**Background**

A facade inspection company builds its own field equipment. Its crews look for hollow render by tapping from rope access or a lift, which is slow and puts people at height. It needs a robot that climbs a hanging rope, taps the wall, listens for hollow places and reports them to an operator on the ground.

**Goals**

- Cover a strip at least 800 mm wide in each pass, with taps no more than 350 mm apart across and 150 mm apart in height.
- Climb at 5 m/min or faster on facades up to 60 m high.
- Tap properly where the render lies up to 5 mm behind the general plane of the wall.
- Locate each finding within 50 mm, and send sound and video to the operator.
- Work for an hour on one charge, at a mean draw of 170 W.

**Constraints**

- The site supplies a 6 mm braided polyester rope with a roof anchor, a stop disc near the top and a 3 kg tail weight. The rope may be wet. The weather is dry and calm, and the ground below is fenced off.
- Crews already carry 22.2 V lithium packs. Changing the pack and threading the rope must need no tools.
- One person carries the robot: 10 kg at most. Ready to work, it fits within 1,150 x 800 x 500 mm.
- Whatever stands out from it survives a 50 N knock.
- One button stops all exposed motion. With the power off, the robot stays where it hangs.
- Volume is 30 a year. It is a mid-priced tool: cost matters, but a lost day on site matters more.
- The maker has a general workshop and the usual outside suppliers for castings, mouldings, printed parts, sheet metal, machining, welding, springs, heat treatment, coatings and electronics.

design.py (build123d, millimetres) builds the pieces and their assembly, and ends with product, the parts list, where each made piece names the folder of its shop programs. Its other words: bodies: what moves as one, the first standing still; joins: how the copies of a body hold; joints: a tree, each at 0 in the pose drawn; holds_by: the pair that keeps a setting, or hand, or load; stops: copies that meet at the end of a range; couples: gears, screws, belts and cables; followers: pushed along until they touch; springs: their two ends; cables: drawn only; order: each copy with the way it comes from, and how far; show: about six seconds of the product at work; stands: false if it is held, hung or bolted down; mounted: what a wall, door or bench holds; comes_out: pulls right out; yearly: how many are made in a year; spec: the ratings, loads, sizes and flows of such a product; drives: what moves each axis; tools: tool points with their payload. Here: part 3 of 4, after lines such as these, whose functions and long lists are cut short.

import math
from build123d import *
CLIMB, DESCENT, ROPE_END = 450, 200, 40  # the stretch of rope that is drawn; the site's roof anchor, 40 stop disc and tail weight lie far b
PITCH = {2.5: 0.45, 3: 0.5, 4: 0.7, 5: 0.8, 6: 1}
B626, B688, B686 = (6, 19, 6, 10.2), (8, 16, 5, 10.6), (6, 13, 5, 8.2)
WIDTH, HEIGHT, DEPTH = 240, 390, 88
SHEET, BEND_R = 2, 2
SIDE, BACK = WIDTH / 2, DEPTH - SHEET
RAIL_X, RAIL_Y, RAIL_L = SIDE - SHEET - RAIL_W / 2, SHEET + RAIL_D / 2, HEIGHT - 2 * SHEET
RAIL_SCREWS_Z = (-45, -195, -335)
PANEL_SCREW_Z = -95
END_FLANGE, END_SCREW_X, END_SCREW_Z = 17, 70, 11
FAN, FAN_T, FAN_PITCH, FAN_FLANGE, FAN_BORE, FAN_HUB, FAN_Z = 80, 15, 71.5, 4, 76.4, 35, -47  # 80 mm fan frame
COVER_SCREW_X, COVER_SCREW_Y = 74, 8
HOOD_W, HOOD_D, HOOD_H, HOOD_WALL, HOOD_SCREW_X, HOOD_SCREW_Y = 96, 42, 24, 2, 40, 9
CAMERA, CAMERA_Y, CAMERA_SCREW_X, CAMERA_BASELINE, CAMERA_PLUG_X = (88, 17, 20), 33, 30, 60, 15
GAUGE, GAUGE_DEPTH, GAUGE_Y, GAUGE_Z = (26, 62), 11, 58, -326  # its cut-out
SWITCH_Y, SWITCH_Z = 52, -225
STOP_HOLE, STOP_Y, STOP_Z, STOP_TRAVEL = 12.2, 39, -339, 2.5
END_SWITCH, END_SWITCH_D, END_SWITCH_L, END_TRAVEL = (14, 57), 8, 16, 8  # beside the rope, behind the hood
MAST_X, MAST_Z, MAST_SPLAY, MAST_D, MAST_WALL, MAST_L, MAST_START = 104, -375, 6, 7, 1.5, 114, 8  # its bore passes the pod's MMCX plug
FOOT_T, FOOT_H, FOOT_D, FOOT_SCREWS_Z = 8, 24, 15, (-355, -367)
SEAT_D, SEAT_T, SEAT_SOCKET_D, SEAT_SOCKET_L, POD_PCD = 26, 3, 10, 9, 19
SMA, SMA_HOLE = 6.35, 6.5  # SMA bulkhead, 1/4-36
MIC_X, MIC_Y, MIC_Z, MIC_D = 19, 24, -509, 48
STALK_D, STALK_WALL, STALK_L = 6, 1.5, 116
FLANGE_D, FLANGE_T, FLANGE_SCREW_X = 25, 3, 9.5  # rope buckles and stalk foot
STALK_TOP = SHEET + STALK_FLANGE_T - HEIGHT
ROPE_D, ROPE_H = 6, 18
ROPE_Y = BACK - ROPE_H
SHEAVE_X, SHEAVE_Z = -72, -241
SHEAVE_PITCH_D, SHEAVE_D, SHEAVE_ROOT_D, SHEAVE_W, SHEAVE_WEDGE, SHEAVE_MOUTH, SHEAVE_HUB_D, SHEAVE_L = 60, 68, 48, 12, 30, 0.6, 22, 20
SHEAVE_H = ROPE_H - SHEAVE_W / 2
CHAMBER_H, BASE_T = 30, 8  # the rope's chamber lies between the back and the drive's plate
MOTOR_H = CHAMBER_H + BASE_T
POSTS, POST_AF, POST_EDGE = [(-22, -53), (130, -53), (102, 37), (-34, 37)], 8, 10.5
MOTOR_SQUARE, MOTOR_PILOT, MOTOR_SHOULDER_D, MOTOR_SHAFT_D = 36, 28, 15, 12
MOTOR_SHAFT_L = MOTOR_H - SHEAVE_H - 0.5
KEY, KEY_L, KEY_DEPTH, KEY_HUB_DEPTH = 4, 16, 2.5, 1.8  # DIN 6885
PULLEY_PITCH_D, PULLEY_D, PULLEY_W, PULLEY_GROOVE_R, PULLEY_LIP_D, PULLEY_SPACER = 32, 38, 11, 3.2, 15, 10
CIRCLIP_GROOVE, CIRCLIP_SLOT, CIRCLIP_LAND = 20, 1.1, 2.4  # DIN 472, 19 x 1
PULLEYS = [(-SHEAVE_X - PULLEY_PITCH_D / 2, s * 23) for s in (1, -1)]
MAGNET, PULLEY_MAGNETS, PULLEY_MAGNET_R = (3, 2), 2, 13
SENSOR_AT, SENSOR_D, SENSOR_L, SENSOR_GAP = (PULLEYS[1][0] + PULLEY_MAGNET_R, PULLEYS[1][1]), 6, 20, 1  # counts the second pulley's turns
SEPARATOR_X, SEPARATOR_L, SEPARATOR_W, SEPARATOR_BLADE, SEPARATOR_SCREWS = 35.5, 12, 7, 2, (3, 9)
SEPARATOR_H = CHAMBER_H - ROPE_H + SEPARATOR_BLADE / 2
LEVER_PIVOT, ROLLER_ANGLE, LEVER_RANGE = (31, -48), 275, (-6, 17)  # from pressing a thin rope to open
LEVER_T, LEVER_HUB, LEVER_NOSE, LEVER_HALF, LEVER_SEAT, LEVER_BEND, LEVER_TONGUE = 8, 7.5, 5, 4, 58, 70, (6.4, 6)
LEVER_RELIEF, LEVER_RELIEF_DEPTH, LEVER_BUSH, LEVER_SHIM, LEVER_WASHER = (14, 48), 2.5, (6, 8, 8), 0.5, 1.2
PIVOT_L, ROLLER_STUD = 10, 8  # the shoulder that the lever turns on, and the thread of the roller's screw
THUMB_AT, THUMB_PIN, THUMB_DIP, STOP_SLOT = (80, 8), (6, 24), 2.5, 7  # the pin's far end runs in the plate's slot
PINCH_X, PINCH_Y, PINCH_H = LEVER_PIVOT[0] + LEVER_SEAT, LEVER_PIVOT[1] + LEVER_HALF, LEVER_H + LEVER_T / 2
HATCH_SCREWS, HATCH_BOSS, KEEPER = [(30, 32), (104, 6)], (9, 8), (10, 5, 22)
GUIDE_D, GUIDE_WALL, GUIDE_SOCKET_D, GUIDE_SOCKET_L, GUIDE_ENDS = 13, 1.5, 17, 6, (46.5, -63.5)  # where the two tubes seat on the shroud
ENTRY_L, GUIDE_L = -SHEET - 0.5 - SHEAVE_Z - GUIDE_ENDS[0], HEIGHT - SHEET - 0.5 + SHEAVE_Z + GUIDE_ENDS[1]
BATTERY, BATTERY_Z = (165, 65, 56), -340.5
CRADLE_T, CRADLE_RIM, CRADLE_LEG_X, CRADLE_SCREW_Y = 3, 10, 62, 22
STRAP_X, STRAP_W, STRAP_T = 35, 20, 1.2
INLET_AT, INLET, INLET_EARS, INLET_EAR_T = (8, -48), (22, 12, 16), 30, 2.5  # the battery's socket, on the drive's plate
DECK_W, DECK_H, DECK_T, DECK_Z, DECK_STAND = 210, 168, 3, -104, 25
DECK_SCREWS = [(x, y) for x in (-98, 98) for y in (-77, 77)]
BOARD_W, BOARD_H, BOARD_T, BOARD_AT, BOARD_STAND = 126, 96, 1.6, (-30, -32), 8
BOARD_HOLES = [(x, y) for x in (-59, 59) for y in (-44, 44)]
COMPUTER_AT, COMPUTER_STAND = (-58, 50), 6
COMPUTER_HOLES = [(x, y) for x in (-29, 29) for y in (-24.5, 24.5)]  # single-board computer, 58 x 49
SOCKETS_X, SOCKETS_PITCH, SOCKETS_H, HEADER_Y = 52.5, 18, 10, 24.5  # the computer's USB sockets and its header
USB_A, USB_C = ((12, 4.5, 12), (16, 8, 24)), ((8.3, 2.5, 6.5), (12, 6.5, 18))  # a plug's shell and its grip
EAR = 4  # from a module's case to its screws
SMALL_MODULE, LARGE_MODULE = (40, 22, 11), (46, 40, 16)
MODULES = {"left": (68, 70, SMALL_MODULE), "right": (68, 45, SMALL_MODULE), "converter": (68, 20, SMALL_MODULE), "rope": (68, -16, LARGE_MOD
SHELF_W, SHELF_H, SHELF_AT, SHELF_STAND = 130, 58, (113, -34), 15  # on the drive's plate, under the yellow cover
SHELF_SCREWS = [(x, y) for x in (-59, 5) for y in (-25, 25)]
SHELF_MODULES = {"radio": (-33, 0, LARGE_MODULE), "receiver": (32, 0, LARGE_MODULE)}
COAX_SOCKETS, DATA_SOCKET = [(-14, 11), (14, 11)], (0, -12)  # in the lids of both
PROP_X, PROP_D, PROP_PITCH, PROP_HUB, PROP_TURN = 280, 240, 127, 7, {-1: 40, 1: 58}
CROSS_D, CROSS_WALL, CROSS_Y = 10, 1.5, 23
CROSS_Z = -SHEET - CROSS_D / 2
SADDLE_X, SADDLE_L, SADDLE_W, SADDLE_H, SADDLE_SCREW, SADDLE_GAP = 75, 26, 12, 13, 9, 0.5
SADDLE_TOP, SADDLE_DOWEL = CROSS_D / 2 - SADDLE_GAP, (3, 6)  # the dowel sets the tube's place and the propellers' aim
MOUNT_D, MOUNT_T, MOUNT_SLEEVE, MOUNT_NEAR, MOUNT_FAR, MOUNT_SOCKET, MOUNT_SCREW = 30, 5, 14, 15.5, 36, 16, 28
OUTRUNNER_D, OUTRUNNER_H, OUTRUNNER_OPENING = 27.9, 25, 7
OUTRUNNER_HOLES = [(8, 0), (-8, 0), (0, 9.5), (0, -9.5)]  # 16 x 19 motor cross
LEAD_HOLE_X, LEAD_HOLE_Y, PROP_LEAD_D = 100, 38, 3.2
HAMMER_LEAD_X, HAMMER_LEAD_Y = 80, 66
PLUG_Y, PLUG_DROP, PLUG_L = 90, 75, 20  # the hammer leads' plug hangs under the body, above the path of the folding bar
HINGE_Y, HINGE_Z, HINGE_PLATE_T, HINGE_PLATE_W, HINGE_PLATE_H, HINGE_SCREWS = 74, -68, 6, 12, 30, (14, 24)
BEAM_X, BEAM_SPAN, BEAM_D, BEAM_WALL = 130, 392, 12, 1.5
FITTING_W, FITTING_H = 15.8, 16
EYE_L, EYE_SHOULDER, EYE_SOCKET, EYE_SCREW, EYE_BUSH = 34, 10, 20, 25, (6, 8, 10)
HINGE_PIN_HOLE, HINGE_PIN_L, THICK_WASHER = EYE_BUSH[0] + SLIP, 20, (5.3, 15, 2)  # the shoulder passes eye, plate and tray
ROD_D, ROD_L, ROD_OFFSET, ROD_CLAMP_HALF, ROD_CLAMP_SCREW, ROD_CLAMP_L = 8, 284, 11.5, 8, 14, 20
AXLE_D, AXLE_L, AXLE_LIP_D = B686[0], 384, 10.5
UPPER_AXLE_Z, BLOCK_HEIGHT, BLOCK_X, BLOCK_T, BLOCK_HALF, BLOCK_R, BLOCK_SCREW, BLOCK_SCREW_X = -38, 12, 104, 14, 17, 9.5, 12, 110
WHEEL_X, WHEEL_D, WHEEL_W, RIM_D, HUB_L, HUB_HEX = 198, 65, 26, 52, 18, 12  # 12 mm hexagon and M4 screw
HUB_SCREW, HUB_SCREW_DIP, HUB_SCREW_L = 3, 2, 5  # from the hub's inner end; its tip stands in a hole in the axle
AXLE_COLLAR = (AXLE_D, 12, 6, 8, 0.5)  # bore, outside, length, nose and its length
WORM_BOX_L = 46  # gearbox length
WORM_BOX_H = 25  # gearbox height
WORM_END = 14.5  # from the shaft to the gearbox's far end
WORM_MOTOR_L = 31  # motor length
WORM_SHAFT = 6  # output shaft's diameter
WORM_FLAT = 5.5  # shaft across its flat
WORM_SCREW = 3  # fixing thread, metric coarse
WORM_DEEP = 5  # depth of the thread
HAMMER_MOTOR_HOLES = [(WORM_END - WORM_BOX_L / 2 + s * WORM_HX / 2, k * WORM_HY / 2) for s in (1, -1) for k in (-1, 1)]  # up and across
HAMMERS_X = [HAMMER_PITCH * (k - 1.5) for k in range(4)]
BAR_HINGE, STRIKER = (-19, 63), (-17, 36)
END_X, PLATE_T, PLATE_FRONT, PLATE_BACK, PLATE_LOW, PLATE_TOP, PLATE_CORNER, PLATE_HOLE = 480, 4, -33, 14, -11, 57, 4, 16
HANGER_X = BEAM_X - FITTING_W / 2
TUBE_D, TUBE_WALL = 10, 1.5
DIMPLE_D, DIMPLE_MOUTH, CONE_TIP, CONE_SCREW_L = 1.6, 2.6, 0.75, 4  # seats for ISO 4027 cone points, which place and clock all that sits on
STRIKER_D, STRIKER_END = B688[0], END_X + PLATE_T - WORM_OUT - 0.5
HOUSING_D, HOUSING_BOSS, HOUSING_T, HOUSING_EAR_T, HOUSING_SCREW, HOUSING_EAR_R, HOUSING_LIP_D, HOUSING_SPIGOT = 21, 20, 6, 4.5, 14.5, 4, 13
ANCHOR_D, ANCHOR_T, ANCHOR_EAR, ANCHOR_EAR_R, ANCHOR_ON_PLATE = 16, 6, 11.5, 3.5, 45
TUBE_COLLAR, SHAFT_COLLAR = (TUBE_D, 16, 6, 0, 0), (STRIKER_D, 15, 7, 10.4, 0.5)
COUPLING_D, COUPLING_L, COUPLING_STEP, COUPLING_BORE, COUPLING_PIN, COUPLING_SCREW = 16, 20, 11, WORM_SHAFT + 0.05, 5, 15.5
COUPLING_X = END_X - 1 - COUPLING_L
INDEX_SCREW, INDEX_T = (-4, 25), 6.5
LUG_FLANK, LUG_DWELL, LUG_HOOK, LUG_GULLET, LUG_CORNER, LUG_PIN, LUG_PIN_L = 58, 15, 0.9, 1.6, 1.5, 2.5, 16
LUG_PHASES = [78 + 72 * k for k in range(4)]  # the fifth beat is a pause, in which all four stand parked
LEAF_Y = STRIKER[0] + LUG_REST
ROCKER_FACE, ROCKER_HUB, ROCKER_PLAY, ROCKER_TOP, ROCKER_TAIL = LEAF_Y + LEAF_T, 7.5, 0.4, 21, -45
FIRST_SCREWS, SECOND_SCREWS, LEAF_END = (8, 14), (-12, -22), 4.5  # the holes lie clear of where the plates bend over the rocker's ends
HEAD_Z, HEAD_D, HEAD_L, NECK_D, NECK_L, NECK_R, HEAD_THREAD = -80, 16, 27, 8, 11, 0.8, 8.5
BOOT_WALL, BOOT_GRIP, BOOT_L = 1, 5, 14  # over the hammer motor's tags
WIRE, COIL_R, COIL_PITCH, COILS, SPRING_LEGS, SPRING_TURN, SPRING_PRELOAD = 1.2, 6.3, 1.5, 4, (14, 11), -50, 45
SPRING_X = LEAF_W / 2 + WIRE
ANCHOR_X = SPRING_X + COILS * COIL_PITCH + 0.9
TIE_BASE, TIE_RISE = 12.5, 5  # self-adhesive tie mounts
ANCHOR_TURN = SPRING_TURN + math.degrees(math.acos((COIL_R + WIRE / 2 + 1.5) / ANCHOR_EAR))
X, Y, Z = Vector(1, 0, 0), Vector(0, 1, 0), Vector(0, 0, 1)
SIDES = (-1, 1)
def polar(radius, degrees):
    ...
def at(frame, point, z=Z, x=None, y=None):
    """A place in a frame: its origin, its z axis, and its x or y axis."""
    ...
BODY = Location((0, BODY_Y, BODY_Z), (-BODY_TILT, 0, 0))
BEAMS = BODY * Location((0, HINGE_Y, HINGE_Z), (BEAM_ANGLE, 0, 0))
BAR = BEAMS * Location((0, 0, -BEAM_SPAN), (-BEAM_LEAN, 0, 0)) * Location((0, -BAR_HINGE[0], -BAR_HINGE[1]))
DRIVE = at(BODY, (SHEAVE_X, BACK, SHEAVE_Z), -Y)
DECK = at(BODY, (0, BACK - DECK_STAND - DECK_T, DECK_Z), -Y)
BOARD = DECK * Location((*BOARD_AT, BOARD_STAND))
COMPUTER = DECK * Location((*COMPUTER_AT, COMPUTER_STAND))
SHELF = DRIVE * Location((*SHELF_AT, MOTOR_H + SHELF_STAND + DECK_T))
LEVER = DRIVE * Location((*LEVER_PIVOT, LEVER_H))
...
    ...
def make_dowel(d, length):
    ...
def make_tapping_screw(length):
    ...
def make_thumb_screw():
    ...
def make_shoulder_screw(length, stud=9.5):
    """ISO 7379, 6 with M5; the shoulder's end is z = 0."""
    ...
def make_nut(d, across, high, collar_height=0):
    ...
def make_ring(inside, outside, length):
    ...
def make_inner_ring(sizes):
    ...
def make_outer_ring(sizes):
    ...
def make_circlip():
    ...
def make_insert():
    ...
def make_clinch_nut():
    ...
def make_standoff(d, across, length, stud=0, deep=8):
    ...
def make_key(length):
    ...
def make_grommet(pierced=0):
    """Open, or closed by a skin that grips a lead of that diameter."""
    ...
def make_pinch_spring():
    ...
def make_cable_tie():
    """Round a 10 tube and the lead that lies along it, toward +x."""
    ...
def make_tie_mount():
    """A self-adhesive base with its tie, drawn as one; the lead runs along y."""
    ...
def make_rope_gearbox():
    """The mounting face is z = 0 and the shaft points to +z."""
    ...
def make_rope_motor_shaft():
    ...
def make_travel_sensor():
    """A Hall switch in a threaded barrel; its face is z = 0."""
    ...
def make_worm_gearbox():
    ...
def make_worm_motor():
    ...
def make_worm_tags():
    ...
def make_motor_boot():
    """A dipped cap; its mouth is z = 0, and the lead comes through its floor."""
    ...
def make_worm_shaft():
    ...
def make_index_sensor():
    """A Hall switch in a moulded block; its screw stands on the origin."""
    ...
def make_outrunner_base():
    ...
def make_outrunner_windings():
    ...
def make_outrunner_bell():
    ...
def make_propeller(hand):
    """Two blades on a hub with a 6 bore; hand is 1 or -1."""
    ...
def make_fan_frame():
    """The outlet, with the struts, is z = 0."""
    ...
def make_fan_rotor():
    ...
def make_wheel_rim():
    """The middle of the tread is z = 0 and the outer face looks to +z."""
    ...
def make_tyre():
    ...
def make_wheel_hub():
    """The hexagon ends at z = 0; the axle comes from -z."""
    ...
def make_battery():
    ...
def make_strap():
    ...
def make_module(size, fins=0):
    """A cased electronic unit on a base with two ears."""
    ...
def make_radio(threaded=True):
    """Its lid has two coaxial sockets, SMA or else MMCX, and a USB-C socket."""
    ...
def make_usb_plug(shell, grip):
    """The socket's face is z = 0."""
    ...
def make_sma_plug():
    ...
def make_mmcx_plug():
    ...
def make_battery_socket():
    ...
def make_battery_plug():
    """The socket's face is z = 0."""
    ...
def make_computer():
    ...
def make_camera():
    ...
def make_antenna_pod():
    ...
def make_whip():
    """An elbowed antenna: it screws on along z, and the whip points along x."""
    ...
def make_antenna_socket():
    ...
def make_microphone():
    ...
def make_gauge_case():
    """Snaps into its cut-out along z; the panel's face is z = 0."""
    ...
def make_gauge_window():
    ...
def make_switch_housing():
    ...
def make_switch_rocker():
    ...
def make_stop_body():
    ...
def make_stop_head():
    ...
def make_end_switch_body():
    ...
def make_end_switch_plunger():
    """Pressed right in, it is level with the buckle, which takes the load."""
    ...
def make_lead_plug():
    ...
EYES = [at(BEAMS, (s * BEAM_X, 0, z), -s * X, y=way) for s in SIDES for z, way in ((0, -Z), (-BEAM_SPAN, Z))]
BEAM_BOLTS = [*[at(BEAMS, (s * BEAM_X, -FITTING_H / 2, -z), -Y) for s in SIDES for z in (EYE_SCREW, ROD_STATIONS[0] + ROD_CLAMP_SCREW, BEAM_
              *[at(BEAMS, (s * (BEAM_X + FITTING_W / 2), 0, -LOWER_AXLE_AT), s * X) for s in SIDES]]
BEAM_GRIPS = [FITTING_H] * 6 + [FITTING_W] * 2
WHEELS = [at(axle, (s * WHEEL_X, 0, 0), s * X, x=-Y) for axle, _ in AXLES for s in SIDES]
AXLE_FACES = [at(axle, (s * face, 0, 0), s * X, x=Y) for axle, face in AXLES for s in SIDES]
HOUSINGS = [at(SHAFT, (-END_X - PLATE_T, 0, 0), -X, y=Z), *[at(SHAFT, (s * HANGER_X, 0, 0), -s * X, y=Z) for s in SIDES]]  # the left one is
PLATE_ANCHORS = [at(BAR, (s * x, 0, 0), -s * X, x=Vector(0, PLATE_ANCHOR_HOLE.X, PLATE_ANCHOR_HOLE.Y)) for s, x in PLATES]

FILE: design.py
SPRING_ANCHORS = [h * Location((0, 0, ANCHOR_X), (0, 0, ANCHOR_TURN)) for h in HAMMER]
TUBE_COLLARS = [h * Location((0, 0, TUBE_COLLAR_X), (0, 0, 180)) for h in HAMMER]

SHAFT_COLLARS = [at(SHAFT, (x, 0, 0), side, x=-Y) for x, side in ((-OUTER_COLLAR_X, -X), (COLLAR_STAND - HANGER_X, X))]
COUPLING = at(SHAFT, (COUPLING_X, 0, 0), X)
CONE_SEAT = TUBE_D / 2 - (DIMPLE_MOUTH - CONE_TIP) / 2 + CONE_SCREW_L  # from the carrier tube's axis to a seated screw's top
HUB_SEAT = AXLE_D / 2 - HUB_SCREW_DIP - 0.25 + HUB_SCREW_L
LUGS = [at(SHAFT, (x, 0, 0), X) * Rotation(0, 0, phase) for x, phase in zip(HAMMERS_X, LUG_PHASES)]
HAMMER_MOTOR = at(SHAFT, (END_X + PLATE_T, 0, 0), -X, x=Z)
BOOT = at(HAMMER_MOTOR, (WORM_END - WORM_BOX_L - WORM_MOTOR_L + BOOT_GRIP, 0, -WORM_BOX_H / 2), -X)
ROPE_MOTOR = at(DRIVE, (0, 0, MOTOR_H), -Z, x=X)
PULLEY_PLACES = [at(DRIVE, (x, y, ROPE_H + PULLEY_W / 2), -Z) for x, y in PULLEYS]
PULLEY_PINS = [at(DRIVE, (x, y, CHAMBER_H), -Z) for x, y in PULLEYS]
PIVOT = at(DRIVE, (*LEVER_PIVOT, CHAMBER_H), -Z)
ROLLER = at(LEVER, ROLLER_AT, -Z)
SENSOR = at(DRIVE, (*SENSOR_AT, ROPE_H + PULLEY_W / 2 + SENSOR_GAP))
BATTERY_SOCKET = at(DRIVE, (*INLET_AT, MOTOR_H))
USB_A_PLUGS = [at(COMPUTER, (SOCKETS_X, k * SOCKETS_PITCH, SOCKETS_H), X) for k in (1, 0, -1)]  # camera, radio, receiver
USB_C_PLUGS = [at(BODY, (CAMERA_PLUG_X, CAMERA_Y, 0), -Z), *[at(MODULE_AT[name], (*DATA_SOCKET, LARGE_MODULE[2])) for name in SHELF_MODULES]]
SMA_PLUGS, MMCX_PLUGS = ([at(MODULE_AT[name], (x, y, LARGE_MODULE[2])) for x, y in COAX_SOCKETS] for name in SHELF_MODULES)
END_SWITCH_AT = at(BODY, (*END_SWITCH, 0))
BUCKLES = [at(BODY, (0, ROPE_Y, 0)), at(BODY, (0, ROPE_Y, -HEIGHT), -Z)]
FOOT_SCREWS = [at(FRONT, (s * RAIL_X, z, FOOT_T)) for s in SIDES for z in FOOT_SCREWS_Z]
POD_SEATS = [at(MAST[s], (0, 0, MAST_START + MAST_L + SEAT_T), -Z) for s in SIDES]
SWITCH_AT, STOP_AT = at(BODY, (SIDE, SWITCH_Y, SWITCH_Z), X), at(BODY, (SIDE, STOP_Y, STOP_Z), X)
GAUGE_AT = at(BODY, (-SIDE, GAUGE_Y, GAUGE_Z), -X, x=Z)
LEAD_EXIT, PLUG_AT = Vector(HAMMER_LEAD_X, HAMMER_LEAD_Y, -HEIGHT - 10), Vector(HAMMER_LEAD_X, PLUG_Y, -HEIGHT - PLUG_DROP)  # in the body's frame
LEAD_PLUG = at(BODY, PLUG_AT, (LEAD_EXIT - PLUG_AT).normalized())
TIES_X, CROSS_TIE_X = (218, 400), 190
LANE_X, COAX_Y, HAMMER_TIE_Z = SIDE - SHEET - TIE_RISE, 20, -342  # the leads along the tray's sides
SIDE_TIES = ((LEAD_HOLE_Y, -44), (COAX_Y, -215), (COAX_Y, -315))
TIE_MOUNTS = [*[at(BODY, (s * (SIDE - SHEET), y, z), -s * X, y=Z) for s in SIDES for y, z in SIDE_TIES], at(BODY, (HAMMER_LEAD_X, BACK, HAMMER_TIE_Z), -Y)]


def rise(place, height):
    return place * Location((0, 0, height))


def radial(place, radius, height, way=X):
    """The place of a set screw that points at a piece's axis."""
    return at(place, way * radius + Z * height, way)


if __name__ == "__main__":
    cap = {size: make_cap_screw(*size) for size in ((2.5, 5), (2.5, 6), (3, 5), (3, 6), (3, 8), (3, 10), (3, 20), (3, 22), (4, 8), (5, 16), (6, 25))}
    button = {size: make_button_screw(*size) for size in ((3, 5), (3, 6), (3, 8), (3, 10), (3, 14), (4, 8), (4, 12), (5, 10), (5, 12), (5, 16))}
    tapping = {length: make_tapping_screw(length) for length in (6.5, 9.5)}
    grub, lock_nut, thumb_screw = make_set_screw(3, 3), make_nut(3, 5.5, 2.4, 1.6), make_thumb_screw()
    lock_nut_m6, anchor, tie = make_nut(6, 10, 5.2, 1.8), make_tube_anchor(), make_cable_tie()
    cone_screw, magnet, insert = make_cone_screw(), make_ring(0, *MAGNET), make_insert()

    def copies(piece, places):
        return [place * piece for place in places]

    assembly = Compound(children=[
        *copies(make_ring(0, ROPE_D, ROPE_END), [Location(ROPE_TOP), Location(ROPE_TAIL - Z * ROPE_END)]),  # Rope
        BODY * make_tray(),  # Tray-1
        BODY * make_top_panel(),  # Top panel-1
        BODY * Location((0, 0, -HEIGHT), (0, 180, 0)) * make_bottom_panel(),  # Bottom panel-1
        *copies(make_corner_rail(), [at(BODY, (s * RAIL_X, RAIL_Y, 0)) for s in SIDES]),  # Corner rail
        *copies(button[3, 8], [at(BODY, (s * SIDE, RAIL_Y, z), s * X) for s in SIDES for z in RAIL_SCREWS_Z]),  # Rail screw
        *copies(button[3, 8], [at(BODY, (s * RAIL_X, RAIL_Y, z), way) for z, way in ((0, Z), (-HEIGHT, -Z)) for s in SIDES]),  # Corner screw
        *copies(make_clinch_nut(), [at(BODY, (s * END_SCREW_X, BACK - SHEET, z), -Y) for z in (-END_SCREW_Z, END_SCREW_Z - HEIGHT) for s in SIDES]),  # Clinch nut
        *copies(button[3, 6], [at(BODY, (s * END_SCREW_X, DEPTH, z), Y) for z in (-END_SCREW_Z, END_SCREW_Z - HEIGHT) for s in SIDES]),  # Flange screw
        FRONT * make_front_panel(),  # Front panel-1
        FRONT * make_cover(),  # Cover-1
        *copies(insert, [at(BODY, (s * COVER_SCREW_X, COVER_SCREW_Y, SHEET - HEIGHT), -Z) for s in SIDES]),  # Cover insert
        *copies(thumb_screw, [at(BODY, (s * RAIL_X, 0, PANEL_SCREW_Z), -Y) for s in SIDES]),  # Panel thumb screw
        *copies(thumb_screw, [at(BODY, (s * COVER_SCREW_X, COVER_SCREW_Y, -HEIGHT), -Z) for s in SIDES]),  # Cover thumb screw
        FAN_AT * make_fan_frame(),  # Fan frame-1
        FAN_AT * make_fan_rotor(),  # Fan rotor-1
        *copies(button[4, 12], [at(FAN_AT, (s * FAN_PITCH / 2, k * FAN_PITCH / 2, FAN_T + SHEET)) for s in SIDES for k in SIDES]),  # Fan screw
        *copies(make_nut(4, 7, 3.2, 1.8), [at(FAN_AT, (s * FAN_PITCH / 2, k * FAN_PITCH / 2, FAN_T - FAN_FLANGE), -Z) for s in SIDES for k in SIDES]),  # Fan nut
        at(BODY, (0, SHEET, 0)) * make_camera_hood(),  # Camera hood-1
        *copies(tapping[9.5], [at(BODY, (s * HOOD_SCREW_X, HOOD_SCREW_Y, -SHEET), -Z) for s in SIDES]),  # Hood screw
        at(BODY, (0, CAMERA_Y, 0)) * make_camera(),  # Camera-1
        *copies(button[3, 6], [at(BODY, (s * CAMERA_SCREW_X, CAMERA_Y, -SHEET), -Z) for s in SIDES]),  # Camera screw
        *copies(make_grommet(PROP_LEAD_D), [at(BODY, (s * LEAD_HOLE_X, LEAD_HOLE_Y, 0)) for s in SIDES]),  # Roof grommet
        at(BODY, (HAMMER_LEAD_X, HAMMER_LEAD_Y, -HEIGHT), -Z) * make_grommet(),  # Grommet-1
        *copies(make_tie_mount(), TIE_MOUNTS),  # Tie mount
        GAUGE_AT * make_gauge_case(),  # Battery gauge-1
        GAUGE_AT * make_gauge_window(),  # Gauge window-1
        SWITCH_AT * make_switch_housing(),  # Main switch-1
        SWITCH_AT * make_switch_rocker(),  # Switch rocker-1
        STOP_AT * make_stop_body(),  # Stop button body-1
        STOP_AT * make_stop_head(),  # Stop button head-1
        at(STOP_AT, (0, 0, -SHEET), -Z) * make_nut(12, 14, 3),  # Stop button nut-1
        END_SWITCH_AT * make_end_switch_body(),  # End switch body-1
        END_SWITCH_AT * make_end_switch_plunger(),  # End switch plunger-1
        at(END_SWITCH_AT, (0, 0, -SHEET), -Z) * make_nut(END_SWITCH_D, 10, 2.5),  # End switch nut-1

        FRONT * make_left_mast_foot(),  # Left mast foot-1
        FRONT * make_right_mast_foot(),  # Right mast foot-1
        *copies(make_ring(3.2, 7, 0.5), FOOT_SCREWS),  # Foot washer
        *copies(button[3, 14], [rise(place, 0.5) for place in FOOT_SCREWS]),  # Foot screw
        *copies(make_mast(), [rise(MAST[s], MAST_START + MAST_L / 2) for s in SIDES]),  # Mast
        *copies(make_pod_seat(), POD_SEATS),  # Pod seat
        *copies(make_antenna_pod(), [at(seat, (0, 0, 0), -Z, x=X) for seat in POD_SEATS]),  # Antenna pod
        *copies(cap[2.5, 6], [at(seat, polar(POD_PCD / 2, 120 * k) + Z * SEAT_T) for seat in POD_SEATS for k in range(3)]),  # Pod screw
        *copies(make_antenna_socket(), WHIP.values()),  # Antenna socket
        *copies(make_nut(SMA, 8, 2), WHIP.values()),  # Socket nut
        *copies(make_whip(), WHIP.values()),  # Whip antenna
        at(BODY, (MIC_X, MIC_Y, STALK_TOP), -Z) * make_stalk_foot(),  # Stalk foot-1
        *copies(button[3, 6], [at(BODY, (MIC_X + s * FLANGE_SCREW_X, MIC_Y, -HEIGHT), -Z) for s in SIDES]),  # Stalk screw
        at(BODY, (MIC_X, MIC_Y, STALK_TOP - STALK_L / 2)) * make_stalk(),  # Stalk-1
        at(BODY, (MIC_X, MIC_Y, MIC_Z)) * make_microphone(),  # Microphone-1

        rise(DRIVE, CHAMBER_H) * make_drive_bottom_plate(),  # Drive bottom plate-1
        *copies(make_standoff(5, POST_AF, CHAMBER_H, deep=12), [at(DRIVE, (x, y, 0)) for x, y in POSTS]),  # Drive standoff
        *copies(button[5, 16], [at(DRIVE, (x, y, MOTOR_H)) for x, y in POSTS]),  # Drive plate screw
        *copies(button[5, 10], [at(DRIVE, (x, y, -SHEET), -Z) for x, y in POSTS]),  # Drive screw
        ROPE_MOTOR * make_rope_gearbox(),  # Rope motor-1
        ROPE_MOTOR * make_rope_motor_shaft(),  # Rope motor shaft-1
        *copies(cap[5, 16], [at(DRIVE, (x, y, CHAMBER_H), -Z) for x, y in MOTOR_SCREWS]),  # Rope motor screw
        rise(DRIVE, SHEAVE_H) * make_sheave(),  # Sheave-1
        at(DRIVE, (MOTOR_SHAFT_D / 2 - KEY_DEPTH, 0, SHEAVE_H + SHEAVE_L / 2), X, x=Z) * make_key(KEY_L),  # Sheave key-1
        at(DRIVE, (0, 0, SHEAVE_H), -Z) * make_ring(*THICK_WASHER),  # Sheave washer-1
        at(DRIVE, (0, 0, SHEAVE_H - THICK_WASHER[2]), -Z) * button[5, 12],  # Sheave screw-1
        *copies(make_guide_pulley(), PULLEY_PLACES),  # Guide pulley
        *copies(make_circlip(), [rise(p, CIRCLIP_LAND + CIRCLIP_SLOT - 1) for p in PULLEY_PLACES]),  # Pulley circlip
        *copies(make_outer_ring(B626), [rise(p, PULLEY_SPACER) for p in PULLEY_PINS]),  # Pulley bearing outer
        *copies(make_inner_ring(B626), [rise(p, PULLEY_SPACER) for p in PULLEY_PINS]),  # Pulley bearing inner
        *copies(make_ring(6.1, 10, PULLEY_SPACER), PULLEY_PINS),  # Pulley spacer
        *copies(make_shoulder_screw(PULLEY_SPACER + B626[2]), PULLEY_PINS),  # Pulley screw
        *copies(magnet, [at(PULLEY_PLACES[1], place) for place in MAGNET_PLACES]),  # Pulley magnet
        SENSOR * make_travel_sensor(),  # Travel sensor-1
        at(DRIVE, (*SENSOR_AT, MOTOR_H)) * make_nut(SENSOR_D, 10, 3),  # Travel sensor nut-1
        at(DRIVE, (SEPARATOR_X, -SEPARATOR_W / 2, CHAMBER_H), Y) * make_rope_separator(),  # Rope separator-1
        *copies(cap[3, 20], [at(DRIVE, (SEPARATOR_X + x, 0, CHAMBER_H - SEPARATOR_H), -Z) for x in SEPARATOR_SCREWS]),  # Separator screw
        LEVER * make_pinch_lever(),  # Pinch lever-1
        LEVER * make_ring(LEVER_BUSH[0] + 0.03, *LEVER_BUSH[1:]),  # Lever bush-1
        PIVOT * make_ring(6.1, 12, LEVER_SHIM),  # Lever shim-1
        rise(PIVOT, PIVOT_L - LEVER_WASHER) * make_ring(6.1, 12, LEVER_WASHER),  # Lever washer-1
        PIVOT * make_shoulder_screw(PIVOT_L),  # Lever screw-1
        at(LEVER, (*THUMB_AT, LEVER_T + LEVER_SHIM + THUMB_DIP), -Z) * make_dowel(*THUMB_PIN),  # Lever pin-1
        ROLLER * make_ring(5.1, 10, LEVER_SHIM),  # Roller shim-1
        rise(ROLLER, LEVER_SHIM) * make_outer_ring(B626),  # Roller bearing outer-1
        rise(ROLLER, LEVER_SHIM) * make_inner_ring(B626),  # Roller bearing inner-1
        rise(ROLLER, LEVER_SHIM) * make_shoulder_screw(B626[2], ROLLER_STUD),  # Roller screw-1
        at(DRIVE, (PINCH_X, PINCH_Y, PINCH_H), Y) * make_pinch_spring(),  # Pinch spring-1
        DRIVE * make_rope_shroud(),  # Rope shroud-1
        DRIVE * make_rope_hatch(),  # Rope hatch-1
        *copies(insert, [at(DRIVE, (x, y, 0), -Z) for x, y in HATCH_SCREWS]),  # Hatch insert
        *copies(thumb_screw, [at(DRIVE, (x, y, -SHEET), -Z) for x, y in HATCH_SCREWS]),  # Hatch thumb screw
        *copies(make_rope_buckle(), BUCKLES),  # Rope buckle
        *copies(cap[3, 5], [at(buckle, (s * FLANGE_SCREW_X, 0, -SHEET), -Z) for buckle in BUCKLES for s in SIDES]),  # Buckle screw
        at(DRIVE, (-SHEAVE_X, GUIDE_ENDS[0] + ENTRY_L / 2, ROPE_H), Y) * make_entry_tube(),  # Entry tube-1
        at(DRIVE, (-SHEAVE_X, GUIDE_ENDS[1] - GUIDE_L / 2, ROPE_H), Y) * make_guide_tube(),  # Guide tube-1

        CRADLE * make_battery_cradle(),  # Battery cradle-1
        *copies(tapping[9.5], [at(BODY, (s * CRADLE_LEG_X, DEPTH, BATTERY_Z + k * CRADLE_SCREW_Y), Y) for s in SIDES for k in SIDES]),  # Cradle screw
        CRADLE * make_battery(),  # Battery-1
        *copies(make_strap(), [at(CRADLE, (s * STRAP_X, 0, 0)) for s in SIDES]),  # Battery strap
        BATTERY_SOCKET * make_battery_socket(),  # Battery socket-1
        *copies(cap[3, 8], [at(DRIVE, (x, y, MOTOR_H + INLET_EAR_T)) for x, y in INLET_SCREWS]),  # Battery socket screw
        rise(BATTERY_SOCKET, INLET[2]) * make_battery_plug(),  # Battery plug-1
        DECK * make_deck(),  # Deck-1
        *copies(make_standoff(3, 5.5, DECK_STAND), [at(DECK, (x, y, -DECK_T), -Z) for x, y in DECK_SCREWS]),  # Deck standoff
        *copies(button[3, 8], [*[at(DECK, (x, y, -DECK_STAND - DECK_T - SHEET), -Z) for x, y in DECK_SCREWS], *[at(DECK, (x, y, 0)) for x, y in DECK_SCREWS]]),  # Deck screw
        BOARD * make_control_board(),  # Control board-1
        *copies(make_standoff(3, 5.5, BOARD_STAND, 6), [at(BOARD, (x, y, -BOARD_STAND)) for x, y in BOARD_HOLES]),  # Board standoff
        *copies(cap[3, 6], [at(BOARD, (x, y, BOARD_T)) for x, y in BOARD_HOLES]),  # Board screw
        COMPUTER * make_computer(),  # Computer-1
        *copies(make_standoff(2.5, 5, COMPUTER_STAND, 6), [at(COMPUTER, (x, y, -COMPUTER_STAND)) for x, y in COMPUTER_HOLES]),  # Computer standoff
        *copies(cap[2.5, 5], [at(COMPUTER, (x, y, BOARD_T)) for x, y in COMPUTER_HOLES]),  # Computer screw
        *copies(make_module(SMALL_MODULE, 4), [MODULE_AT["left"], MODULE_AT["right"]]),  # Propeller controller
        MODULE_AT["converter"] * make_module(SMALL_MODULE, 3),  # Converter-1
        MODULE_AT["rope"] * make_module(LARGE_MODULE, 8),  # Rope motor driver-1
        MODULE_AT["hammer"] * make_module(SMALL_MODULE),  # Hammer motor driver-1
        SHELF * make_radio_shelf(),  # Radio shelf-1
        *copies(make_standoff(3, 5.5, SHELF_STAND, 6), [at(SHELF, (x, y, -DECK_T - SHELF_STAND)) for x, y in SHELF_SCREWS]),  # Shelf standoff
        *copies(button[3, 8], [at(SHELF, (x, y, 0)) for x, y in SHELF_SCREWS]),  # Shelf screw
        MODULE_AT["radio"] * make_radio(),  # Radio-1
        MODULE_AT["receiver"] * make_radio(threaded=False),  # Positioning receiver-1
        *copies(button[3, 5], [at(MODULE_AT[name], (s * (size[0] / 2 + EAR), 0, 2)) for name, (_, _, size) in {**MODULES, **SHELF_MODULES}.items() for s in SIDES]),  # Module screw
        *copies(make_usb_plug(*USB_A), USB_A_PLUGS),  # USB-A plug
        *copies(make_usb_plug(*USB_C), USB_C_PLUGS),  # USB-C plug
        *copies(make_sma_plug(), SMA_PLUGS),  # SMA plug
        *copies(make_mmcx_plug(), MMCX_PLUGS),  # MMCX plug

        at(BODY, (0, CROSS_Y, CROSS_Z), X) * make_cross_tube(),  # Cross tube-1
        *copies(make_tube_saddle(), [at(BODY, (s * SADDLE_X - SADDLE_W / 2, CROSS_Y, CROSS_Z), X) for s in SIDES]),  # Tube saddle
        *copies(make_dowel(*SADDLE_DOWEL), [at(BODY, (s * SADDLE_X, CROSS_Y, CROSS_Z + SADDLE_TOP - SADDLE_H)) for s in SIDES]),  # Saddle dowel
        *copies(button[3, 10], [at(BODY, (s * SADDLE_X, CROSS_Y + k * SADDLE_SCREW, 0)) for s in SIDES for k in SIDES]),  # Saddle screw
        *copies(make_motor_mount(), MOUNT.values()),  # Motor mount
        *copies(cap[3, 20], [at(m, (-MOUNT_SCREW, 0, -MOUNT_T), -Z) for m in MOUNT.values()]),  # Mount bolt
        *copies(lock_nut, [at(m, (-MOUNT_SCREW, 0, MOUNT_SLEEVE - MOUNT_T)) for m in MOUNT.values()]),  # Mount nut
        *copies(make_outrunner_base(), MOUNT.values()),  # Propeller motor base
        *copies(make_outrunner_windings(), MOUNT.values()),  # Propeller motor windings
        *copies(make_outrunner_bell(), MOUNT.values()),  # Propeller motor bell
        *copies(button[3, 8], [at(m, (x, y, -MOUNT_T), -Z) for m in MOUNT.values() for x, y in OUTRUNNER_HOLES]),  # Propeller motor screw
        MOUNT[-1] * Location((0, 0, OUTRUNNER_H), (0, 0, -PROP_TURN[-1])) * make_propeller(1),  # Left propeller-1
        MOUNT[1] * Location((0, 0, OUTRUNNER_H), (0, 0, -PROP_TURN[1])) * make_propeller(-1),  # Right propeller-1
        *copies(lock_nut_m6, [rise(m, OUTRUNNER_H + PROP_HUB) for m in MOUNT.values()]),  # Propeller nut

        *copies(make_hinge_plate(), [at(BODY, (x, HINGE_Y, HINGE_Z), X) for x in (-SIDE - HINGE_PLATE_T, SIDE)]),  # Hinge plate
        *copies(cap[4, 8], [at(BODY, (s * (SIDE - SHEET), HINGE_Y, HINGE_Z + z), -s * X) for s in SIDES for z in HINGE_SCREWS]),  # Hinge plate screw
        *copies(make_shoulder_screw(HINGE_PIN_L), [at(BEAMS, (s * (SIDE - SHEET), 0, 0), s * X) for s in SIDES]),  # Hinge pin
        *copies(make_ring(*THICK_WASHER), [at(BEAMS, (s * (SIDE - SHEET), 0, 0), -s * X) for s in SIDES]),  # Hinge washer
        *copies(make_nut(5, 8, 4.7, 1.5), [at(BEAMS, (s * (SIDE - SHEET - THICK_WASHER[2]), 0, 0), -s * X) for s in SIDES]),  # Hinge nut
        *copies(make_beam(), [at(BEAMS, (s * BEAM_X, 0, -BEAM_SPAN / 2)) for s in SIDES]),  # Beam
        *copies(make_beam_eye(), EYES),  # Beam eye
        *copies(make_ring(EYE_BUSH[0] + 0.03, *EYE_BUSH[1:]), [rise(eye, 1 - FITTING_W / 2) for eye in EYES]),  # Eye bush
        *copies(cap[3, 22], BEAM_BOLTS),  # Beam bolt
        *copies(lock_nut, [at(bolt, (0, 0, -grip), -Z) for bolt, grip in zip(BEAM_BOLTS, BEAM_GRIPS)]),  # Beam nut
        *copies(make_rod_clamp(), [at(ROD, (s * BEAM_X, 0, 0), X) for s in SIDES]),  # Rod clamp
        *copies(thumb_screw, [at(ROD, (s * BEAM_X, -ROD_D / 2 - 6, 0), -Y) for s in SIDES]),  # Rod thumb screw
        at(ROD, (0, 0, 0), X) * make_support_rod(),  # Support rod-1
        *copies(make_axle_block(), [at(UPPER_AXLE, (s * BLOCK_X, 0, 0), s * X, y=Y) for s in SIDES]),  # Axle block
        *copies(cap[3, 8], [at(BODY, (s * BLOCK_SCREW_X, BACK, UPPER_AXLE_Z + k * BLOCK_SCREW), -Y) for s in SIDES for k in SIDES]),  # Block screw
        *copies(make_axle_carrier(), [at(LOWER_AXLE, (s * BEAM_X, 0, 0), s * X, y=-Y) for s in SIDES]),  # Axle carrier
        *copies(make_outer_ring(B686), [rise(face, -B686[2]) for face in AXLE_FACES]),  # Axle bearing outer
        *copies(make_inner_ring(B686), [rise(face, -B686[2]) for face in AXLE_FACES]),  # Axle bearing inner

        *copies(make_axle(), [at(axle, (0, 0, 0), X) for axle, _ in AXLES]),  # Axle
        *copies(make_axle_collar(), [rise(face, AXLE_COLLAR[4]) for face in AXLE_FACES]),  # Axle collar
        *copies(grub, [radial(face, AXLE_D / 2 + 3, AXLE_COLLAR[4] + AXLE_COLLAR[2] / 2) for face in AXLE_FACES]),  # Axle collar screw
        *copies(make_wheel_hub(), WHEELS),  # Wheel hub
        *copies(make_set_screw(3, HUB_SCREW_L), [radial(wheel, HUB_SEAT, HUB_SCREW - HUB_L) for wheel in WHEELS]),  # Hub screw
        *copies(make_wheel_rim(), WHEELS),  # Wheel rim
        *copies(make_tyre(), WHEELS),  # Tyre
        *copies(button[4, 8], [rise(wheel, 3) for wheel in WHEELS]),  # Wheel screw

        at(BAR, (0, 0, 0), X) * make_carrier_tube(),  # Carrier tube-1
        at(BAR, (-END_X - PLATE_T, 0, 0), X) * make_end_plate(),  # End plate-1
        *copies(make_hanger_plate(), [at(BAR, (x, 0, 0), X) for x in (-HANGER_X - PLATE_T, HANGER_X)]),  # Hanger plate
        at(BAR, (END_X, 0, 0), X) * make_motor_plate(),  # Motor plate-1
        *copies(cap[6, 25], [at(BAR, (s * (HANGER_X + FITTING_W), *BAR_HINGE), s * X) for s in SIDES]),  # Bar clamp bolt
        *copies(lock_nut_m6, [at(BAR, (s * HANGER_X, *BAR_HINGE), -s * X) for s in SIDES]),  # Bar clamp nut
        *copies(anchor, [*PLATE_ANCHORS, *SPRING_ANCHORS]),  # Tube anchor
        *copies(cone_screw, [radial(a, CONE_SEAT, ANCHOR_T / 2, -X) for a in (*PLATE_ANCHORS, *SPRING_ANCHORS)]),  # Anchor set screw
        *copies(cap[3, 10], [*[at(a, (ANCHOR_EAR, 0, -PLATE_T), -Z) for a in PLATE_ANCHORS], *[at(a, (ANCHOR_EAR, 0, ANCHOR_T)) for a in SPRING_ANCHORS]]),  # Anchor screw
        *copies(make_bearing_housing(), HOUSINGS),  # Bearing housing
        *copies(cap[3, 8], [at(h, (0, s * HOUSING_SCREW, HOUSING_EAR_T)) for h in HOUSINGS for s in SIDES]),  # Housing screw
        *copies(make_outer_ring(B688), [rise(h, HOUSING_T - B688[2]) for h in HOUSINGS]),  # Shaft bearing outer
        *copies(make_inner_ring(B688), [rise(h, HOUSING_T - B688[2]) for h in HOUSINGS]),  # Shaft bearing inner
        at(SHAFT, (0, 0, 0), X) * make_striking_shaft(),  # Striking shaft-1
        *copies(make_shaft_collar(), SHAFT_COLLARS),  # Shaft collar
        *copies(grub, [radial(c, STRIKER_D / 2 + 3, SHAFT_COLLAR[2] / 2) for c in SHAFT_COLLARS]),  # Shaft collar screw
        COUPLING * make_shaft_coupling(),  # Shaft coupling-1
        radial(COUPLING, WORM_FLAT - WORM_SHAFT / 2 + 5, COUPLING_SCREW, -X) * make_set_screw(3, 5),  # Motor shaft screw-1
        radial(COUPLING, COUPLING_D / 2 - MAGNET[1], COUPLING_SCREW) * magnet,  # Index magnet-1
        at(BAR, (END_X, *INDEX_SCREW), -X, y=Z) * make_index_sensor(),  # Index sensor-1
        at(BAR, (END_X - INDEX_T, *INDEX_SCREW), -X) * cap[3, 10],  # Index sensor screw-1
        HAMMER_MOTOR * make_worm_gearbox(),  # Hammer gearbox-1
        HAMMER_MOTOR * make_worm_motor(),  # Hammer motor-1
        HAMMER_MOTOR * make_worm_tags(),  # Hammer motor tags-1
        BOOT * make_motor_boot(),  # Motor boot-1
        at(SHAFT, (END_X + PLATE_T, 0, 0), -X, x=-Y) * make_worm_shaft(),  # Hammer motor shaft-1
        *copies(make_countersunk_screw(3, 8), [at(HAMMER_MOTOR, (x, y, PLATE_T - 0.04)) for x, y in HAMMER_MOTOR_HOLES]),  # Hammer motor screw
        *copies(make_lifting_lug(), LUGS),  # Lifting lug
        *copies(make_ring(1.5, LUG_PIN, LUG_PIN_L), [at(hub, (0, -LUG_PIN_L / 2, 0), Y) for hub in (*LUGS, rise(COUPLING, COUPLING_PIN))]),  # Lug pin
        *copies(make_hammer_rocker(), HAMMER),  # Hammer rocker
        *copies(make_first_spring_plate(), [at(h, (LEAF_Y, 0, 0), X, y=Y) for h in HAMMER]),  # First spring plate
        *copies(make_second_spring_plate(), [at(h, (LEAF_Y, 0, 0), X, y=Y) for h in HAMMER]),  # Second spring plate
        *copies(tapping[6.5], [at(h, (LEAF_Y, y, 0), -X) for h in HAMMER for y in (*FIRST_SCREWS, *SECOND_SCREWS)]),  # Plate screw
        *copies(make_hammer_head(), [at(h, (ROCKER_FACE, HEAD_Z, 0), X) for h in HAMMER]),  # Hammer head
        *copies(make_dead_weight(), [at(h, (ROCKER_FACE, HEAD_Z, 0), X) for h in HAMMER]),  # Dead weight
        *copies(button[4, 8], [at(h, (LEAF_Y, HEAD_Z, 0), -X) for h in HAMMER]),  # Head screw
        *copies(make_hammer_spring(), [h * Location((0, 0, SPRING_X), (0, 0, SPRING_TURN)) for h in HAMMER]),  # Hammer spring
        *copies(make_tube_collar(), TUBE_COLLARS),  # Tube collar
        *copies(cone_screw, [radial(c, CONE_SEAT, TUBE_COLLAR[2] / 2) for c in TUBE_COLLARS]),  # Tube collar screw
        at(BAR, (TIES_X[0], 0, 0), X, x=-Z) * tie,  # White cable tie-1
        *copies(tie, [at(BAR, (TIES_X[1], 0, 0), X, x=-Z), *[at(BODY, (s * CROSS_TIE_X, CROSS_Y, CROSS_Z), X, x=Z) for s in SIDES]]),  # Cable tie
        LEAD_PLUG * make_lead_plug(),  # Lead plug-1
    ])


def spot(frame, *point):
    return list((frame * Location(point or (0, 0, 0))).position)


def way(frame, direction):
    return list((frame * Location(direction)).position - frame.position)


def some(piece, *numbers):
    return [f"{piece}-{n}" for n in numbers]


def every(piece, count):
    return some(piece, *range(1, count + 1))


def put(names, frame=BODY, side=-Y, travel=40):
    return {"put": [names] if isinstance(names, str) else names, "from": way(frame, side), "travel": travel}


def led(name, frame, *moves):
    """Comes in by several straight moves, listed from its place outward."""
    return {"put": [name], "path": [way(frame, move) for move in moves]}


def group(name, steps, frame, side, travel):
    """Built aside, then brought in as one."""
    return [{"group": name, "steps": steps}, put("@" + name, frame, side, travel)]


def bearing(name, n):
    return [f"{name} bearing outer-{n}", f"{name} bearing inner-{n}"]


def made(name, material, finish, **more):
    return {name: {"folder": name.lower().replace(" ", "_"), "material": material, "finish": finish, **more}}


def unit(bought, material, finish, grams, *threads, **more):
    return {"bought": bought, "material": material, "finish": finish, "grams": grams, **({"threads": list(threads)} if threads else {}), **more}


def thread(d, start, end, male=False, pitch=None):
    return {"male": male, "d": d, "pitch": pitch or PITCH[d], "from": list(start), "to": list(end)}


ALU, HARD_ALU, SHEET_ALU, NYLON = "aluminium 6061-T6", "aluminium 7075-T6", "aluminium 5052-H32", "PA12"
STAINLESS, HARD_STAINLESS = "stainless steel 303", "stainless steel 420"
BLACK, ANODISED, BLACK_NYLON, BLACK_STEEL, BLACK_ZINC = "#25282b paint", "black anodised", "#25282b plastic", "blackened steel", "black zinc flake"
ROPE_FINISH, RED_LEAD, BLACK_LEAD = "#77726a fabric", "#a02a22 rubber", "black rubber"
ROPE_MOTOR_NAME = "worm gear motor 24 V 60 W, 30 rpm, 8 N m, with spring-applied brake 24 V 6 W and Hall encoder, shaft 12 mm on two ball bearings for 800 N radial"
HAMMER_MOTOR_NAME = "worm gear motor 24 V 60 rpm, 0.28 N m, 46 x 32, shaft 6 mm"
OUTRUNNER_NAME = "brushless outrunner motor 2212, 470 KV, 25 V 8 A, shaft 6"
FAN_NAME, WHEEL_NAME = "axial fan 80 x 80 x 15 with brushless motor, 24 V 2 W", "model car wheel 65 x 26 with 12 mm hexagon"
GAUGE_NAME, SWITCH_NAME = "LCD battery gauge 8 to 63 V, snap-in", "rectangular rocker switch 31 x 25, cut-out 28.5 x 22, 1-pole, 16 A"
END_SWITCH_NAME = "sealed plunger limit switch M8, 8 mm travel, 1 NC, 24 V 1 A"
STOP_NAME = "emergency stop button 12 mm, 18 mm head, twist release, 1 NC, 24 V 2 A"

MADE = {
    **made("Tray", SHEET_ALU, BLACK), **made("Top panel", SHEET_ALU, BLACK), **made("Bottom panel", SHEET_ALU, BLACK), **made("Front panel", SHEET_ALU, BLACK),
    **made("Corner rail", ALU, ANODISED), **made("Cover", NYLON, "#f5ae08 paint"), **made("Camera hood", NYLON, BLACK_NYLON),
    **made("Left mast foot", NYLON, BLACK_NYLON), **made("Right mast foot", NYLON, BLACK_NYLON), **made("Mast", HARD_ALU, ANODISED), **made("Pod seat", ALU, ANODISED),
    **made("Stalk foot", ALU, ANODISED), **made("Stalk", HARD_ALU, ANODISED),
    **made("Drive bottom plate", ALU, "aluminium"), **made("Sheave", "alloy steel 42CrMo4", "nickel"),
    **made("Pinch lever", HARD_ALU, "aluminium"), **made("Pinch spring", "stainless steel 304", "stainless steel"),
    **made("Rope shroud", NYLON, BLACK_NYLON), **made("Rope hatch", NYLON, BLACK_NYLON),
    **made("Guide pulley", ALU, "aluminium"), **made("Rope separator", STAINLESS, "stainless steel"), **made("Rope buckle", STAINLESS, "stainless steel"),
    **made("Guide tube", "acetal (POM)", "white plastic"), **made("Entry tube", "acetal (POM)", "white plastic"),
    **made("Battery cradle", NYLON, "grey plastic"), **made("Deck", ALU, "aluminium"), **made("Radio shelf", ALU, "aluminium"), **made("Control board", "FR4", "green"),
    **made("Cross tube", HARD_ALU, ANODISED), **made("Tube saddle", ALU, "aluminium"), **made("Motor mount", ALU, ANODISED),
    **made("Hinge plate", HARD_ALU, ANODISED), **made("Beam", "alloy steel 25CrMo4+QT", BLACK_ZINC), **made("Beam eye", HARD_ALU, ANODISED), **made("Rod clamp", ALU, ANODISED), **made("Support rod", ALU, ANODISED),
    **made("Axle block", ALU, "aluminium"), **made("Axle carrier", ALU, "aluminium"), **made("Axle", HARD_STAINLESS, BLACK_STEEL), **made("Axle collar", "brass C360", "brass"),
    **made("Carrier tube", HARD_ALU, ANODISED), **made("End plate", ALU, ANODISED), **made("Hanger plate", ALU, ANODISED), **made("Motor plate", ALU, ANODISED),
    **made("Tube anchor", ALU, ANODISED), **made("Tube collar", ALU, ANODISED), **made("Bearing housing", ALU, "aluminium"),
    **made("Striking shaft", HARD_STAINLESS, BLACK_STEEL), **made("Shaft collar", ALU, "aluminium"), **made("Shaft coupling", HARD_ALU, "aluminium"), **made("Lifting lug", STAINLESS, "stainless steel"),
    **made("Hammer rocker", NYLON, BLACK_NYLON), **made("First spring plate", "spring steel", BLACK_ZINC), **made("Second spring plate", "spring steel", BLACK_ZINC),
    **made("Hammer head", HARD_STAINLESS, BLACK_STEEL), **made("Dead weight", STAINLESS, BLACK_STEEL), **made("Hammer spring", "spring steel", BLACK_ZINC, flexible=True),
}
BLACK_SCREWS = {
    "ISO7380 M3x6": ["Flange screw", "Stalk screw"], "ISO7380 M3x8": ["Rail screw", "Corner screw", "Propeller motor screw"], "ISO7380 M3x10": ["Saddle screw"],
    "ISO7380 M3x14": ["Foot screw"], "ISO7089 M3": ["Foot washer"],
    "ISO7380 M4x8": ["Head screw"], "ISO4762 M2.5x6": ["Pod screw"], "ISO4762 M3x10": ["Anchor screw", "Index sensor screw"], "TAPPING 2.9x6.5": ["Plate screw"],
    "ISO4026 M3x3": ["Axle collar screw", "Shaft collar screw"],
}
BRIGHT_SCREWS = {
    "ISO7380 M3x5": ["Module screw"], "ISO7380 M3x6": ["Camera screw"], "ISO7380 M3x8": ["Deck screw", "Shelf screw"], "ISO7380 M4x8": ["Wheel screw"], "ISO7380 M4x12": ["Fan screw"],
    "ISO7380 M5x10": ["Drive screw"], "ISO7380 M5x12": ["Sheave screw"], "ISO7380 M5x16": ["Drive plate screw"],
    "ISO4762 M2.5x5": ["Computer screw"], "ISO4762 M3x5": ["Buckle screw"], "ISO4762 M3x6": ["Board screw"], "ISO4762 M3x8": ["Block screw", "Housing screw", "Battery socket screw"],
    "ISO4762 M3x20": ["Mount bolt", "Separator screw"], "ISO4762 M3x22": ["Beam bolt"], "ISO4762 M4x8": ["Hinge plate screw"], "ISO4762 M5x16": ["Rope motor screw"], "ISO4762 M6x25": ["Bar clamp bolt"],
    "ISO10642 M3x8": ["Hammer motor screw"], "ISO4026 M3x5": ["Motor shaft screw", "Hub screw"], "TAPPING 2.9x9.5": ["Hood screw", "Cradle screw"], "ISO4035 M6": ["Travel sensor nut"],
    "ISO10511 M4": ["Fan nut"], "ISO7040 M5": ["Hinge nut"], "ISO10511 M3": ["Beam nut", "Mount nut"], "ISO7040 M6": ["Bar clamp nut", "Propeller nut"],
}
STANDARD = {
    "CLINCH M3": ["Clinch nut"], "INSERT M3x4": ["Cover insert", "Hatch insert"], "ISO2338 3x6": ["Saddle dowel"], "ISO2338 6x24": ["Lever pin"], "MAGNET 3x2": ["Index magnet", "Pulley magnet"],
    **{f"BEARING {size}": [f"{name} bearing {ring}" for name in names for ring in ("outer", "inner")] for size, names in ((626, ("Pulley", "Roller")), (686, ("Axle",)), (688, ("Shaft",)))},
}
UNITS = {
    "Rope": unit("braided polyester rope 6 mm", "polyester", ROPE_FINISH, 1),
    **{name: unit("knurled thumb screw M3 x 6, low, head 12 x 2.5, with nylon locking patch", "stainless steel", "stainless steel", 2.5, thread(3, (0, 0, 0), (0, 0, -6), True))
       for name in ("Panel thumb screw", "Cover thumb screw", "Rod thumb screw", "Hatch thumb screw")},
    **{name: unit(f"shoulder screw 6 x {length}, M5, ISO 7379, 12.9", "alloy steel 12.9", BLACK_ZINC, 3.8 + 0.22 * length, thread(5, (0, 0, -2.4), (0, 0, -9.5), True))
       for name, length in (("Hinge pin", HINGE_PIN_L), ("Pulley screw", PULLEY_SPACER + B626[2]), ("Lever screw", PIVOT_L))},
    "Roller screw": unit("shoulder screw 6 x 6, M5 x 8, stainless", "stainless steel", "stainless steel", 4.8, thread(5, (0, 0, -2.4), (0, 0, -ROLLER_STUD), True)),
    **{name: unit("set screw with cone point ISO 4027 M3 x 4", "steel 45H", BLACK_ZINC, 0.14, thread(3, (0, 0, 0), (0, 0, 1.1 - CONE_SCREW_L), True)) for name in ("Anchor set screw", "Tube collar screw")},
    "Eye bush": unit("wrapped plain bush 6 x 8 x 10, PTFE lined", "steel, bronze and PTFE", "bronze", 1.7),
    "Lever bush": unit("wrapped plain bush 6 x 8 x 8, PTFE lined", "steel, bronze and PTFE", "bronze", 1.4),
    **{name: unit(f"shim ring DIN 988 {size}, stainless", "stainless steel", "stainless steel", grams)
       for name, size, grams in (("Lever shim", "6 x 12 x 0.5", 0.3), ("Lever washer", "6 x 12 x 1.2", 0.8), ("Roller shim", "5 x 10 x 0.5", 0.2))},
    "Sheave key": unit("parallel key DIN6885 A 4 x 4 x 16, steel C45", "steel C45", "bright steel", 1.9),
    "Lug pin": unit("slotted spring pin ISO 8752 2.5 x 16, heavy duty", "spring steel", "steel", 0.4),
    "Pulley spacer": unit("spacer sleeve 6 x 10 x 10", "steel", "zinc steel", 3.9),
    "Drive standoff": unit("hexagon standoff M5 x 30, female-female, steel", "steel", "zinc steel", 10, thread(5, (0, 0, 0), (0, 0, 12)), thread(5, (0, 0, CHAMBER_H), (0, 0, CHAMBER_H - 12))),
    "Deck standoff": unit("hexagon standoff M3 x 25, female-female, brass", "brass", "brass", 4.8, thread(3, (0, 0, 0), (0, 0, 8)), thread(3, (0, 0, DECK_STAND), (0, 0, DECK_STAND - 8))),
    **{name: unit(f"hexagon standoff M{d} x {length}, male-female, brass", "brass", "brass", grams, thread(d, (0, 0, 0), (0, 0, -6), True), thread(d, (0, 0, length), (0, 0, max(1, length - 8))))
       for name, d, length, grams in (("Board standoff", 3, BOARD_STAND, 1.5), ("Computer standoff", 2.5, COMPUTER_STAND, 1.5), ("Shelf standoff", 3, SHELF_STAND, 3.2))},
    "Grommet": unit("rubber grommet for a 12 mm hole, 12 x 8, 2 mm panel", "rubber EPDM", "black rubber", 0.9, flexible=True),
    "Roof grommet": unit("rubber membrane grommet for a 12 mm hole, 2 mm panel", "rubber EPDM", "black rubber", 0.9, flexible=True),
    "Motor boot": unit("dipped end cap 24 x 14", "soft PVC", "black rubber", 2, flexible=True),
    **{name: unit("cable tie 2.5 x 100", "PA6", finish, 0.2, flexible=True) for name, finish in (("Cable tie", "black plastic"), ("White cable tie", "white plastic"))},
    "Tie mount": unit("self-adhesive cable tie mount 12.5 x 12.5, with a 2.5 tie", "PA6", "white plastic", 0.6),
    "Pulley circlip": unit("bore circlip DIN 472 19 x 1, groove 20 x 1.1", "spring steel", BLACK_ZINC, 0.8),
    **{name: unit("thick washer DIN 7349 M5, 15 x 2", "steel", "zinc steel", 2.4) for name in ("Hinge washer", "Sheave washer")},
    "Battery strap": unit("hook-and-loop battery strap 20 x 300", "webbing", "black fabric", 6, flexible=True),
    "Rope motor": unit(ROPE_MOTOR_NAME, "aluminium and steel", "grey zinc steel", 1300, *[thread(5, (x, y, 0), (x, y, -12)) for x, y in MOTOR_SCREWS]),
    "Rope motor shaft": unit(ROPE_MOTOR_NAME, "steel", "steel", 68, thread(5, (0, 0, MOTOR_SHAFT_L), (0, 0, MOTOR_SHAFT_L - 12))),
    "Travel sensor": unit("Hall switch in an M6 barrel, 3.3 V, sealed, with lead", "brass", "nickel", 4, thread(SENSOR_D, (0, 0, 0), (0, 0, SENSOR_L), True)),
    "Hammer gearbox": unit(HAMMER_MOTOR_NAME, "zinc alloy", "zinc alloy", 95, *[thread(WORM_SCREW, (x, y, 0), (x, y, -WORM_DEEP)) for x, y in HAMMER_MOTOR_HOLES]),
    "Hammer motor": unit(HAMMER_MOTOR_NAME, "nickel steel", "dark grey paint", 52),
    "Hammer motor tags": unit(HAMMER_MOTOR_NAME, "brass", "brass", 0.22),
    "Hammer motor shaft": unit(HAMMER_MOTOR_NAME, "steel", "steel", 8.6),
    "Index sensor": unit("Hall index switch 3.3 V with lead", "PBT", "black plastic", 2),
    "Propeller motor base": unit(OUTRUNNER_NAME, "aluminium 7075", ANODISED, 7.4, *[thread(3, (x, y, 0), (x, y, 3.5)) for x, y in OUTRUNNER_HOLES]),
    "Propeller motor windings": unit(OUTRUNNER_NAME, "copper on silicon steel", "copper", 22.3),
    "Propeller motor bell": unit(OUTRUNNER_NAME, "aluminium and steel", ANODISED, 23.3, thread(6, (0, 0, OUTRUNNER_H), (0, 0, OUTRUNNER_H + 14), True)),
    "Left propeller": unit("propeller 9.4 x 5, two blades, anticlockwise", "PA6-GF30", "#35373a plastic", 12),
    "Right propeller": unit("propeller 9.4 x 5, two blades, clockwise", "PA6-GF30", "#35373a plastic", 12),
    "Fan frame": unit(FAN_NAME, "pbt, glass-filled", "black plastic", 34),
    "Fan rotor": unit(FAN_NAME, "pbt, glass-filled, on a steel ring magnet", "black plastic", 24),
    "Wheel rim": unit(WHEEL_NAME, "ABS", "#e0a010 plastic", 16),
    "Tyre": unit(WHEEL_NAME, "rubber", "black rubber", 20),
    "Wheel hub": unit("wheel hub, 12 mm hexagon for a 6 mm shaft", "brass", "brass", 14, thread(4, (0, 0, 0), (0, 0, AXLE_L / 2 - WHEEL_X)), thread(3, (AXLE_D / 2, 0, HUB_SCREW - HUB_L), (5.9, 0, HUB_SCREW - HUB_L))),
    "Battery": unit("lithium polymer battery pack 6S, 22.2 V 10 Ah, with protection board and thermistor", "lithium polymer", "#27457a plastic", 1300),
    "Computer": unit("single-board computer 5 V 10 W, with heat sink and sound input", "FR4", "green plastic", 75),
    "Propeller controller": unit("brushless speed controller 25 V 20 A, cased", "aluminium", "red anodised", 26),
    "Converter": unit("step-down converter 24 V to 5 V 5 A, cased", "aluminium", "aluminium", 28),
    "Rope motor driver": unit("brushed motor driver 30 V 13 A with current limit, cased", "aluminium", ANODISED, 60),
    "Hammer motor driver": unit("brushed motor driver 30 V 2 A with current limit, cased", "ABS", "blue plastic", 16),
    "Radio": unit("video and data radio 2.4 GHz, 5 V 5 W, cased", "aluminium", "aluminium", 60,
                  *[thread(SMA, (x, y, LARGE_MODULE[2]), (x, y, LARGE_MODULE[2] + 7), True, 0.706) for x, y in COAX_SOCKETS]),
    "Positioning receiver": unit("two-antenna RTK receiver 5 V 1 W, cased", "aluminium", "grey anodised", 45),
    "Camera": unit("stereo camera, USB, 5 V 2 W", "aluminium", "grey anodised", 60, *[thread(3, (s * CAMERA_SCREW_X, 0, 0), (s * CAMERA_SCREW_X, 0, 5)) for s in SIDES]),
    "Antenna pod": unit("helical RTK antenna 36 x 36", "PC", "#43474d plastic", 25, *[thread(2.5, polar(POD_PCD / 2, 120 * k), polar(POD_PCD / 2, 120 * k) + Z * 5) for k in range(3)]),
    "Whip antenna": unit("elbowed whip antenna 2.4 GHz, SMA", "TPE", "black plastic", 18, thread(SMA, (0, 0, 2), (0, 0, 9), pitch=0.706)),
    "Antenna socket": unit("SMA bulkhead socket", "brass", "gold", 4, thread(SMA, (0, 0, -SHEET), (0, 0, 8), True, 0.706)),
    "Socket nut": unit("SMA panel nut 1/4-36", "brass", "gold", 0.4, thread(SMA, (0, 0, 0), (0, 0, 2), pitch=0.706)),
    "Microphone": unit("electret microphone in a fur windscreen", "polyester fur on foam", "#565a78 fabric", 12),
    "Battery gauge": unit(GAUGE_NAME, "ABS", "black plastic", 14),
    "Gauge window": unit(GAUGE_NAME, "glass", "#41605c plastic", 3),
    "Main switch": unit(SWITCH_NAME, "pa66", "black plastic", 9.4),
    "Switch rocker": unit(SWITCH_NAME, "pa66", "black plastic", 3.1),
